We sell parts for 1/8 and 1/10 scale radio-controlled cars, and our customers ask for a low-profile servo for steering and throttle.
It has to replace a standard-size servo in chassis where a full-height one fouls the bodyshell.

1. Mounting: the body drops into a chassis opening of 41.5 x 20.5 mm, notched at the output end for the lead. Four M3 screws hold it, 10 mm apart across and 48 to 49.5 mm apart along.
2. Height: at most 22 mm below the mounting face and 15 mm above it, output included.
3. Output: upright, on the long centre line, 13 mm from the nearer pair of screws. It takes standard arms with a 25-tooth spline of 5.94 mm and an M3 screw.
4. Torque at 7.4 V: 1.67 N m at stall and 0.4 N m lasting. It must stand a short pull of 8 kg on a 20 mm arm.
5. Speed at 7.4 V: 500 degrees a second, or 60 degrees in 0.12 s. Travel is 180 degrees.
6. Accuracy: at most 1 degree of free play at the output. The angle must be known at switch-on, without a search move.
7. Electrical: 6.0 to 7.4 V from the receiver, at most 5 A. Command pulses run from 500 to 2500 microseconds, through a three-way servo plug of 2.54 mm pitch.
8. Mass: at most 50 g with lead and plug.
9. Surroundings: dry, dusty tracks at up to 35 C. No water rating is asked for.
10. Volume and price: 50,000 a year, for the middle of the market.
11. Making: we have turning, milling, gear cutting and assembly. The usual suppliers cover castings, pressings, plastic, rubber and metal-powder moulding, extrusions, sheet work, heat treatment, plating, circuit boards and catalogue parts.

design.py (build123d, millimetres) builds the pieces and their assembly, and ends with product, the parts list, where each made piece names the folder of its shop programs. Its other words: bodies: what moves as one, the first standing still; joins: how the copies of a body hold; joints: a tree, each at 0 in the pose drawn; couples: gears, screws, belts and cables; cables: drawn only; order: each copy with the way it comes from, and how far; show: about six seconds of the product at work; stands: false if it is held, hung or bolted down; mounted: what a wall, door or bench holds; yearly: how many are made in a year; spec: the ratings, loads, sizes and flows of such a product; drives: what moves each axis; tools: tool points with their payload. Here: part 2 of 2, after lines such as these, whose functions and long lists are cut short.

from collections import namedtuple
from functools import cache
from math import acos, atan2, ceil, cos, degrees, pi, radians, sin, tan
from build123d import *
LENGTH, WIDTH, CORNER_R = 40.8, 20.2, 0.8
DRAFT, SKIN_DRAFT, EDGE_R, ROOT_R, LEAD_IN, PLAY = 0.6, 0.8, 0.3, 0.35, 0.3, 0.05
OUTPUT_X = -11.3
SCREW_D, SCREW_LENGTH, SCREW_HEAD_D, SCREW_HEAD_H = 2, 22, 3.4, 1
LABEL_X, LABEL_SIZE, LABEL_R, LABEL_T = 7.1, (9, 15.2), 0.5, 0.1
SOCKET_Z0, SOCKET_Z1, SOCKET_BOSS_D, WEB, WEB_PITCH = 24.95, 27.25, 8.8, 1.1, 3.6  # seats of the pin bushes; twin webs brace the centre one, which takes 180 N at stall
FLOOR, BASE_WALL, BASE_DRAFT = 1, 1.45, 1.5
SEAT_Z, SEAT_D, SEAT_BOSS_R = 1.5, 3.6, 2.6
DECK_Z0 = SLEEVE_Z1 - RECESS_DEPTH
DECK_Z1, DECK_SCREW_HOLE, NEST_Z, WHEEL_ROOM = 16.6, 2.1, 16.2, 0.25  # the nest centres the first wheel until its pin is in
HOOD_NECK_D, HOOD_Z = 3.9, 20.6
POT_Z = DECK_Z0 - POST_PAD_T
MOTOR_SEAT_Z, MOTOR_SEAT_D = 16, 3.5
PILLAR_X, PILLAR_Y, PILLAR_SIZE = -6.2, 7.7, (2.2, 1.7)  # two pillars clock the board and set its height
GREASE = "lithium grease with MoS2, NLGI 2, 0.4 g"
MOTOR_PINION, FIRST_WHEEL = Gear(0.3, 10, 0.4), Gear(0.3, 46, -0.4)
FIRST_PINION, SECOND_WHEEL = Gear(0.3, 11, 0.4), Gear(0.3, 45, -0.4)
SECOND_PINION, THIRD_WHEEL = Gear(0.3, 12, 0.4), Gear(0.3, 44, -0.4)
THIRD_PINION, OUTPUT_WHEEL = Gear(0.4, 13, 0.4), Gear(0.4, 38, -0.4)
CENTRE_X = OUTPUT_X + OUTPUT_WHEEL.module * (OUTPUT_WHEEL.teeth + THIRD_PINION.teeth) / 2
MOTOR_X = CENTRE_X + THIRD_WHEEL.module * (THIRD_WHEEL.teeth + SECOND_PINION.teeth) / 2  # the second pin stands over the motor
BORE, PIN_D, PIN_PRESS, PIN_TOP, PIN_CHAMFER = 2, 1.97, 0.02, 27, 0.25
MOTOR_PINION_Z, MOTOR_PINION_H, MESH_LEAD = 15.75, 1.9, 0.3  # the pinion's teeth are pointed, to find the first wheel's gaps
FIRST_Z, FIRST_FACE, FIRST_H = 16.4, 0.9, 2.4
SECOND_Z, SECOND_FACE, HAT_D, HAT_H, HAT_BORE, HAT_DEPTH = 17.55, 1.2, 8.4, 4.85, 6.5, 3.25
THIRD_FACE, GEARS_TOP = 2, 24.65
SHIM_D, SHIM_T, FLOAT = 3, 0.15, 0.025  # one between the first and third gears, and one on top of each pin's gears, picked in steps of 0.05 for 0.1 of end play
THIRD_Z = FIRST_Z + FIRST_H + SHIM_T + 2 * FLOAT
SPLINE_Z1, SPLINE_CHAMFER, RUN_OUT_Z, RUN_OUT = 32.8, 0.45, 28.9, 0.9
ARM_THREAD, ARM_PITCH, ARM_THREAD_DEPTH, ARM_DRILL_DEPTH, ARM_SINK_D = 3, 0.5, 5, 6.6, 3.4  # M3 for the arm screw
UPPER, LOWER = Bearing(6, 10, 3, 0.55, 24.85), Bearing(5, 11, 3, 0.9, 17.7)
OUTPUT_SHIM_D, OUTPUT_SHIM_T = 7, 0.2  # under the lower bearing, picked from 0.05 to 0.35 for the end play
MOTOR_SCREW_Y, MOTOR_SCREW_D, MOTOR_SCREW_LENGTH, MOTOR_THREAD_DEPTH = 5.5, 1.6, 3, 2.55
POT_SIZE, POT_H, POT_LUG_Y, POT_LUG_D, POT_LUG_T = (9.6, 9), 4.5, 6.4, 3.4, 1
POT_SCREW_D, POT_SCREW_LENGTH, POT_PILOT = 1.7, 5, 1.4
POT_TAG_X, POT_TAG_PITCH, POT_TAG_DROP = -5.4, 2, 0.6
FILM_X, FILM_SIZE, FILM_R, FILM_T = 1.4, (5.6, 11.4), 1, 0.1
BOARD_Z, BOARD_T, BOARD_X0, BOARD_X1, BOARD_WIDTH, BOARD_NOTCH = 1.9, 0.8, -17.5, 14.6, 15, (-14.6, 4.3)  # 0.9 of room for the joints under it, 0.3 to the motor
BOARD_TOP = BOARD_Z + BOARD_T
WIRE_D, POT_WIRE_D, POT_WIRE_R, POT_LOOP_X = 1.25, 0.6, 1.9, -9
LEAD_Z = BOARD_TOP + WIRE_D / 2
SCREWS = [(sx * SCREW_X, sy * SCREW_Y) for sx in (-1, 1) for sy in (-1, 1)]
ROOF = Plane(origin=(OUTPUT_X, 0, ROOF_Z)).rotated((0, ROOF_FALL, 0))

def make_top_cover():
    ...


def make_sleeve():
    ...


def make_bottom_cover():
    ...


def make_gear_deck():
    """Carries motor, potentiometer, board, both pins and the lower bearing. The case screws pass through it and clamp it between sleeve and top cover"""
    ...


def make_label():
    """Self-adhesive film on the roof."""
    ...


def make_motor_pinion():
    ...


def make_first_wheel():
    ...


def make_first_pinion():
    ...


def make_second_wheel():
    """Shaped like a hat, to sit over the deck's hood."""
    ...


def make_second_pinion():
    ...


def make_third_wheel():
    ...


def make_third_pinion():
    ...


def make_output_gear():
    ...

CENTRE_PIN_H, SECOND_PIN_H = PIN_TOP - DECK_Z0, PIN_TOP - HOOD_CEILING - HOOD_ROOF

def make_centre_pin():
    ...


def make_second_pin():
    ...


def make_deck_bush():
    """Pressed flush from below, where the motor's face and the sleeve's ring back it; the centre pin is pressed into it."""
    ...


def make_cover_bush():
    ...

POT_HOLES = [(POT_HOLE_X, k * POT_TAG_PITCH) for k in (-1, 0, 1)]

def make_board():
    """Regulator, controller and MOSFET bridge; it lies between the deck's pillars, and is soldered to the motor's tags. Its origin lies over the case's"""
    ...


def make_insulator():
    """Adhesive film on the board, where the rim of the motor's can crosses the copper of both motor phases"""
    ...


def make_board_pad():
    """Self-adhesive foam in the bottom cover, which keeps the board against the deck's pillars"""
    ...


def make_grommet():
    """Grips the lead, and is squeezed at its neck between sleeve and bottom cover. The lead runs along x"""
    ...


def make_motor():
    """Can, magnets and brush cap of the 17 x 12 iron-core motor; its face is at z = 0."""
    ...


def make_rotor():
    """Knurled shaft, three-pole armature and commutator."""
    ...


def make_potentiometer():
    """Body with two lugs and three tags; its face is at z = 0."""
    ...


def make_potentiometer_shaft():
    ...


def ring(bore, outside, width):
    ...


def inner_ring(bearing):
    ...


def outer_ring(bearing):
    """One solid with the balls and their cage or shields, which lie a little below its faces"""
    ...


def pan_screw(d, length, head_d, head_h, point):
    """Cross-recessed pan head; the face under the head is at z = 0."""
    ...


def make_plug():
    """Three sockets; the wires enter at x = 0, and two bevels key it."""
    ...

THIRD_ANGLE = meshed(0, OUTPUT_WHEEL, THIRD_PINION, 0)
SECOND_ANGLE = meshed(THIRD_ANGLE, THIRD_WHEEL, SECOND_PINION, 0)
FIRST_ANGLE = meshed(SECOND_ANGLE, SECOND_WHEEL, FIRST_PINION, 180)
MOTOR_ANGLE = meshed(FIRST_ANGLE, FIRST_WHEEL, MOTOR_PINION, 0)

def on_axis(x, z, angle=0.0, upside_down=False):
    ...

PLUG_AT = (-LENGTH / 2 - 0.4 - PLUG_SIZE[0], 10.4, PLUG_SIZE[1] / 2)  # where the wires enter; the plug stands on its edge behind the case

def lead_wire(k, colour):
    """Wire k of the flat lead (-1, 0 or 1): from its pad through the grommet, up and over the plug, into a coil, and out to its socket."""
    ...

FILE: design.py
def pot_wire(k, colour):
    """From its tag to its hole in a flat loop, whose slack lets the board be soldered outside the sleeve."""
    (x, y), r = POT_HOLES[k], POT_WIRE_R
    tag_x, tag_z, low = OUTPUT_X + POT_TAG_X, POT_Z - POT_H + POT_TAG_DROP, BOARD_TOP + r
    way = [((tag_x, tag_z), (0, -1)), ((tag_x + r, low + 2 * r), (1, 0)), ((POT_LOOP_X, low + 2 * r), (1, 0)), ((POT_LOOP_X + r, low + r), (0, -1)),
           ((POT_LOOP_X, low), (-1, 0)), ((x + r, low), (-1, 0)), ((x, BOARD_TOP), (0, -1))]
    return {"d": POT_WIRE_D, "finish": f"{colour} plastic", "through": [["case", (u, y, z), (du, 0, dz)] for (u, z), (du, dz) in way]}


if __name__ == "__main__":
    cover_bush = make_cover_bush()
    shim = ring(BORE, SHIM_D, SHIM_T)
    case_screw = pan_screw(SCREW_D, SCREW_LENGTH, SCREW_HEAD_D, SCREW_HEAD_H, 1)
    motor_screw = pan_screw(MOTOR_SCREW_D, MOTOR_SCREW_LENGTH, 3.2, 1.3, 0.25)
    pot_screw = pan_screw(POT_SCREW_D, POT_SCREW_LENGTH, 3.2, 1.4, 1.3)
    assembly = Compound(children=[
        Location() * make_sleeve(),  # Sleeve-1
        Location() * make_top_cover(),  # Top cover-1
        Location() * make_bottom_cover(),  # Bottom cover-1
        Location() * make_gear_deck(),  # Gear deck-1
        ROOF.location * Pos(LABEL_X - OUTPUT_X, 0, 0) * make_label(),  # Label-1
        *[Pos(x, y, SEAT_Z) * Rot(180, 0, 0) * case_screw for x, y in SCREWS],  # Case screw
        on_axis(MOTOR_X, DECK_Z0) * make_motor(),  # Motor-1
        on_axis(MOTOR_X, DECK_Z0) * make_rotor(),  # Rotor-1
        *[Pos(MOTOR_X, y, MOTOR_SEAT_Z) * motor_screw for y in (-MOTOR_SCREW_Y, MOTOR_SCREW_Y)],  # Motor screw
        on_axis(MOTOR_X, MOTOR_PINION_Z, MOTOR_ANGLE) * make_motor_pinion(),  # Motor pinion-1
        on_axis(CENTRE_X, FIRST_Z, FIRST_ANGLE) * make_first_wheel(),  # First wheel-1
        on_axis(CENTRE_X, FIRST_Z, FIRST_ANGLE) * make_first_pinion(),  # First pinion-1
        on_axis(MOTOR_X, SECOND_Z, SECOND_ANGLE) * make_second_wheel(),  # Second wheel-1
        on_axis(MOTOR_X, HOOD_Z + PLAY, SECOND_ANGLE) * make_second_pinion(),  # Second pinion-1
        on_axis(CENTRE_X, GEARS_TOP - THIRD_FACE, THIRD_ANGLE) * make_third_wheel(),  # Third wheel-1
        on_axis(CENTRE_X, GEARS_TOP, THIRD_ANGLE, True) * make_third_pinion(),  # Third pinion-1
        *[on_axis(x, z + FLOAT) * shim for x, z in ((CENTRE_X, GEARS_TOP), (MOTOR_X, GEARS_TOP), (CENTRE_X, FIRST_Z + FIRST_H))],  # Thrust shim
        on_axis(OUTPUT_X, LOWER.z - OUTPUT_SHIM_T) * ring(LOWER.bore, OUTPUT_SHIM_D, OUTPUT_SHIM_T),  # Output shim-1
        on_axis(OUTPUT_X, 0) * make_output_gear(),  # Output gear-1
        on_axis(CENTRE_X, DECK_Z0) * make_centre_pin(),  # Centre pin-1
        on_axis(MOTOR_X, PIN_TOP - SECOND_PIN_H) * make_second_pin(),  # Second pin-1
        on_axis(CENTRE_X, DECK_Z0) * make_deck_bush(),  # Deck bush-1
        *[on_axis(x, SOCKET_Z1, 0, True) * cover_bush for x in (CENTRE_X, MOTOR_X)],  # Cover bush
        on_axis(OUTPUT_X, UPPER.z) * inner_ring(UPPER),  # Upper bearing inner ring-1
        on_axis(OUTPUT_X, UPPER.z) * outer_ring(UPPER),  # Upper bearing outer ring-1
        on_axis(OUTPUT_X, LOWER.z) * inner_ring(LOWER),  # Lower bearing inner ring-1
        on_axis(OUTPUT_X, LOWER.z) * outer_ring(LOWER),  # Lower bearing outer ring-1
        on_axis(OUTPUT_X, POT_Z) * make_potentiometer(),  # Potentiometer-1
        on_axis(OUTPUT_X, POT_Z) * make_potentiometer_shaft(),  # Potentiometer shaft-1
        *[Pos(OUTPUT_X, y, POT_Z - POT_H) * Rot(180, 0, 0) * pot_screw for y in (-POT_LUG_Y, POT_LUG_Y)],  # Potentiometer screw
        on_axis(FILM_X, BOARD_TOP) * make_insulator(),  # Insulator-1
        Pos(0, 0, BOARD_Z) * make_board(),  # Board-1
        on_axis(PILLAR_X, FLOOR) * make_board_pad(),  # Board pad-1
        Pos(-LENGTH / 2, 0, LEAD_Z) * make_grommet(),  # Grommet-1
        Pos(*PLUG_AT) * Rot(-90, 0, 0) * make_plug(),  # Plug-1
    ])

UP, DOWN = [0, 0, 1], [0, 0, -1]
GEAR_STEEL = "case-hardening steel 16MnCr5"  # case 60 HRC
MOTOR_NAME = "brushed iron-core DC motor 17 x 12, 7.4 V, 24000 rpm free, stall 4.2 A and 11.8 mN m, knurled shaft"
POT_NAME = "servo potentiometer 5k, endless, 330 degree track"
LOWER_NAME = "ball bearing 618/5, open, 5 x 11 x 3"
STALL_TORQUE, ARM_RADIUS = 1.67, 20


def made(folder, material, finish):
    return {"folder": folder, "material": material, "finish": finish}


def bearing_ring(name, grams):
    return {"bought": name, "material": "bearing steel 100Cr6", "finish": "steel", "grams": grams}


def idler(name, x, z):
    return {"name": name, "type": "hinge", "on": "case", "moves": name, "at": [x, 0, z], "axis": UP}


def stage(follows, drive, pinion, wheel_gear, between):
    return {"follows": follows, "drive": drive, "ratio": -wheel_gear.teeth / pinion.teeth, "between": between}


def put(copies, way, travel):
    return {"put": copies if isinstance(copies, list) else [copies], "from": way, "travel": travel}


product = {
    "name": "DS-low-profile servo",
    "yearly": 50000,
    "pieces": {
        "Top cover": made("top_cover", "ABS", "#1c1c1d plastic"),
        "Sleeve": made("sleeve", "aluminium 6063-T6", "#0b35a8 anodised aluminium"),
        "Bottom cover": made("bottom_cover", "ABS", "#1c1c1d plastic"),
        "Gear deck": made("gear_deck", "PA6-GF30", "black plastic"),
        "Label": made("label", "PET", "#08080a plastic"),
        "Motor pinion": made("motor_pinion", "brass C360", "brass"),
        "First wheel": made("first_wheel", "brass C360", "brass"),
        "First pinion": made("first_pinion", GEAR_STEEL, "steel"),
        "Second wheel": made("second_wheel", GEAR_STEEL, "steel"),
        "Second pinion": made("second_pinion", GEAR_STEEL, "steel"),
        "Third wheel": made("third_wheel", GEAR_STEEL, "steel"),
        "Third pinion": made("third_pinion", GEAR_STEEL, "steel"),
        "Output gear": made("output_gear", GEAR_STEEL, "nickel"),
        "Centre pin": made("centre_pin", "bearing steel 100Cr6", "steel"),
        "Second pin": made("second_pin", "bearing steel 100Cr6", "steel"),
        "Deck bush": made("deck_bush", "brass C360", "brass"),
        "Cover bush": made("cover_bush", "brass C360", "brass"),
        "Board": made("board", "FR4", "green"),
        "Insulator": made("insulator", "PET", "white plastic"),
        "Board pad": made("board_pad", "foam", "black foam"),
        "Grommet": made("grommet", "rubber NBR", "black rubber"),
        "Motor": {"bought": MOTOR_NAME, "material": "steel", "finish": "zinc steel", "grams": 7.5,
                  "threads": [{"male": False, "d": MOTOR_SCREW_D, "pitch": 0.35, "from": [0, y, 0], "to": [0, y, -MOTOR_THREAD_DEPTH]} for y in (-MOTOR_SCREW_Y, MOTOR_SCREW_Y)]},
        "Rotor": {"bought": MOTOR_NAME, "material": "steel", "finish": "copper", "grams": 3.5},
        "Potentiometer": {"bought": POT_NAME, "material": "PBT-GF30", "finish": "black plastic", "grams": 0.7},
        "Potentiometer shaft": {"bought": POT_NAME, "material": "acetal (POM)", "finish": "black plastic", "grams": 0.1},
        "Upper bearing inner ring": bearing_ring("ball bearing MR106ZZ 6 x 10 x 3", 0.25),
        "Upper bearing outer ring": bearing_ring("ball bearing MR106ZZ 6 x 10 x 3", 0.45),
        "Lower bearing inner ring": bearing_ring(LOWER_NAME, 0.4),
        "Lower bearing outer ring": bearing_ring(LOWER_NAME, 0.8),
        "Thrust shim": {"bought": f"PTFE thrust washer {BORE} x {SHIM_D} x {SHIM_T}", "material": "PTFE", "finish": "white plastic"},
        "Output shim": {"bought": f"shim washer {LOWER.bore} x {OUTPUT_SHIM_D} x {OUTPUT_SHIM_T}", "material": "stainless steel 304", "finish": "stainless steel"},
        "Case screw": {"bought": "thread-forming screw for plastics 2 x 22, small pan head", "material": "steel", "finish": "blackened steel",
                       "threads": [{"male": True, "d": SCREW_D, "pitch": -0.6, "from": [0, 0, -SCREW_LENGTH / 2], "to": [0, 0, -SCREW_LENGTH]}]},
        "Motor screw": {"bought": f"ISO7045 M{MOTOR_SCREW_D}x{MOTOR_SCREW_LENGTH}"},  # fitted with thread lock
        "Potentiometer screw": {"bought": f"TAPPING {POT_SCREW_D}x{POT_SCREW_LENGTH}"},
        "Plug": {"bought": "JR servo plug, 3-way, 2.54 pitch", "material": "PA6", "finish": "black plastic", "grams": 0.5},
    },
    "bodies": {
        "case": ["Sleeve-1"],
        "output": ["Output gear-1", "Upper bearing inner ring-1", "Lower bearing outer ring-1", "Potentiometer shaft-1"],  # the inner ring is a slip fit, carried round by friction
        "third gear": ["Third wheel-1", "Third pinion-1"],
        "second gear": ["Second wheel-1", "Second pinion-1"],
        "first gear": ["First wheel-1", "First pinion-1"],
        "rotor": ["Rotor-1", "Motor pinion-1"],
    },
    "joins": [
        ["Motor pinion-1", "Rotor-1", "press"],
        ["First pinion-1", "First wheel-1", "press"],
        ["Second pinion-1", "Second wheel-1", "press"],
        ["Third pinion-1", "Third wheel-1", "press"],
        ["Deck bush-1", "Gear deck-1", "press"],
        ["Centre pin-1", "Deck bush-1", "press"],
        ["Second pin-1", "Gear deck-1", "press"],
        ["Gear deck-1", "Top cover-1", "press"],  # on the two dowels
        ["Cover bush-1", "Top cover-1", "press"],
        ["Cover bush-2", "Top cover-1", "press"],
        ["Upper bearing outer ring-1", "Top cover-1", "press"],
        ["Lower bearing outer ring-1", "Output gear-1", "press"],
        ["Potentiometer shaft-1", "Output gear-1", "press"],  # a push fit on four ribs, which comes apart by hand
        ["Board-1", "Motor-1", "solder"],
        ["Insulator-1", "Board-1", "glue"],
        ["Board pad-1", "Bottom cover-1", "glue"],
        ["Label-1", "Top cover-1", "glue"],
    ],
    "joints": [
        # The output can be turned all round by hand; the range is the 180 degrees that the controller drives it through
        {"name": "output", "type": "hinge", "on": "case", "moves": "output", "at": [OUTPUT_X, 0, UPPER.z], "axis": UP, "range": [-90, 90]},
        idler("third gear", CENTRE_X, THIRD_Z),
        idler("second gear", MOTOR_X, HOOD_Z),
        idler("first gear", CENTRE_X, FIRST_Z),
        idler("rotor", MOTOR_X, DECK_Z0),
    ],
    "couples": [
        stage("third gear", "output", THIRD_PINION, OUTPUT_WHEEL, ["Third pinion-1", "Output gear-1"]),
        stage("second gear", "third gear", SECOND_PINION, THIRD_WHEEL, ["Second pinion-1", "Third wheel-1"]),
        stage("first gear", "second gear", FIRST_PINION, SECOND_WHEEL, ["First pinion-1", "Second wheel-1"]),
        stage("rotor", "first gear", MOTOR_PINION, FIRST_WHEEL, ["Motor pinion-1", "First wheel-1"]),
    ],
    # The motor has 1.76 ohm and 2.88 mN m an ampere. Behind 0.12 ohm of lead and bridge it stalls at 3.9 A and 11 mN m; x 202 x 0.76 for the greased train is the peak.
    # 24000 rpm is 710 degrees a second, which with starting and braking makes 60 degrees in under 0.12 s.
    "drives": [{"joint": "output", "by": ["Motor-1", "Rotor-1"], "rated": 0.4, "peak": STALL_TORQUE, "speed": 500, "brake": False}],
    "tools": [{"on": "Output gear-1", "at": [OUTPUT_X, 0, SPLINE_Z1], "payload_kg": 8}],
    # Rails: VBAT, 6.0 to 7.4 V and 4.2 A at stall, from the receiver by the red and brown wires; +3V3, 10 mA, from regulator U2.
    # Motor: bridge Q1 to Q4 on VBAT, through its two tags, soldered into the board.
    # Potentiometer: +3V3, wiper and ground by three thin wires, to an analogue input of controller U1. R10 draws an open wiper to 0 V, at which U1 doesn't drive.
    # Command: pulses of 500 to 2500 us on the orange wire, to a timer input of U1. There is no brake or stop button: unplugging stops the drive.
    # Heat: thermistor RT1 lies beside the motor's can, on a second analogue input. U1 cuts the drive back from 70 C, and after 3 s of stall
    "cables": [lead_wire(-1, "brown"), lead_wire(0, "red"), lead_wire(1, "orange"), pot_wire(0, "red"), pot_wire(1, "white"), pot_wire(2, "black")],
    "order": [
        {"group": "motor", "steps": [{"put": ["Motor-1", "Rotor-1"]}, put("Motor pinion-1", UP, 4)]},
        {"group": "first gear", "steps": [{"put": ["First wheel-1"]}, put("First pinion-1", UP, 4)]},
        {"group": "second gear", "steps": [{"put": ["Second wheel-1"]}, put("Second pinion-1", UP, 5)]},
        {"group": "third gear", "steps": [{"put": ["Third wheel-1"]}, put("Third pinion-1", DOWN, 5)]},
        {"group": "output", "steps": [{"put": ["Output gear-1"]}, put(["Lower bearing inner ring-1", "Lower bearing outer ring-1"], DOWN, 5)]},
        {"group": "top", "steps": [{"put": ["Top cover-1"]}, put(["Cover bush-1", "Cover bush-2"], DOWN, 14),
                                   put(["Upper bearing inner ring-1", "Upper bearing outer ring-1"], DOWN, 14)]},
        {"group": "deck", "steps": [
            {"put": ["Gear deck-1"]},
            put("Deck bush-1", DOWN, 16),
            put("Second pin-1", UP, 6),
            {"put": ["@first gear"], "path": [[0, 0, DECK_Z1 + 0.15 - FIRST_Z], [0, -20, 0]]},  # greased, slid in under the hood, and let down into its nest
            put("Centre pin-1", UP, 14),  # pressed down to the anvil under the deck
            put("@motor", DOWN, 16),
            put(["Motor screw-1", "Motor screw-2"], UP, 8),
            put(["Potentiometer-1", "Potentiometer shaft-1"], DOWN, 24),
            put(["Potentiometer screw-1", "Potentiometer screw-2"], DOWN, 10),
        ]},
        {"group": "board", "steps": [{"put": ["Board-1"]}, put("Insulator-1", UP, 4)]},
        {"group": "bottom", "steps": [{"put": ["Bottom cover-1"]}, put("Board pad-1", UP, 5)]},
        {"put": ["Sleeve-1"]},
        put("@deck", UP, 18),
        put("@board", DOWN, 5),  # with the lead and the three thin wires soldered first
        put("Grommet-1", DOWN, 6),  # threaded on the lead before that is soldered, and seated with it
        put("@second gear", UP, 12),  # this and the next five are greased as they go on
        put("Output shim-1", UP, 10),
        put("@output", UP, 12),
        put("Thrust shim-3", UP, 10),
        put("@third gear", UP, 16),
        put(["Thrust shim-1", "Thrust shim-2"], UP, 6),
        put("@top", UP, 20),
        put("@bottom", DOWN, 6),
        put([f"Case screw-{k}" for k in (1, 2, 3, 4)], DOWN, 25),
        put("Label-1", UP, 6),
        put("Plug-1", UP, 6),  # comes crimped on the lead
    ],
    "show": [{"move": {"output": angle}, "seconds": seconds} for angle, seconds in ((90, 1), (-90, 2), (30, 1.4), (-30, 0.9), (0, 0.7))],
    "stands": False,
    "mounted": ["Top cover-1"],
    "spec": {
        "grams": 42.5,
        "volts": 7.4,
        "lubricant": GREASE,
        "mates": [["Output gear-1", f"M{ARM_THREAD}"]],
        "loads": [{"joint": "output", "newton_metres": STALL_TORQUE},
                  {"on": "Output gear-1", "newtons": 1000 * STALL_TORQUE / ARM_RADIUS, "way": [0, 1, 0], "at": [OUTPUT_X, 0, SPLINE_Z1 - 2]}],
    },
}
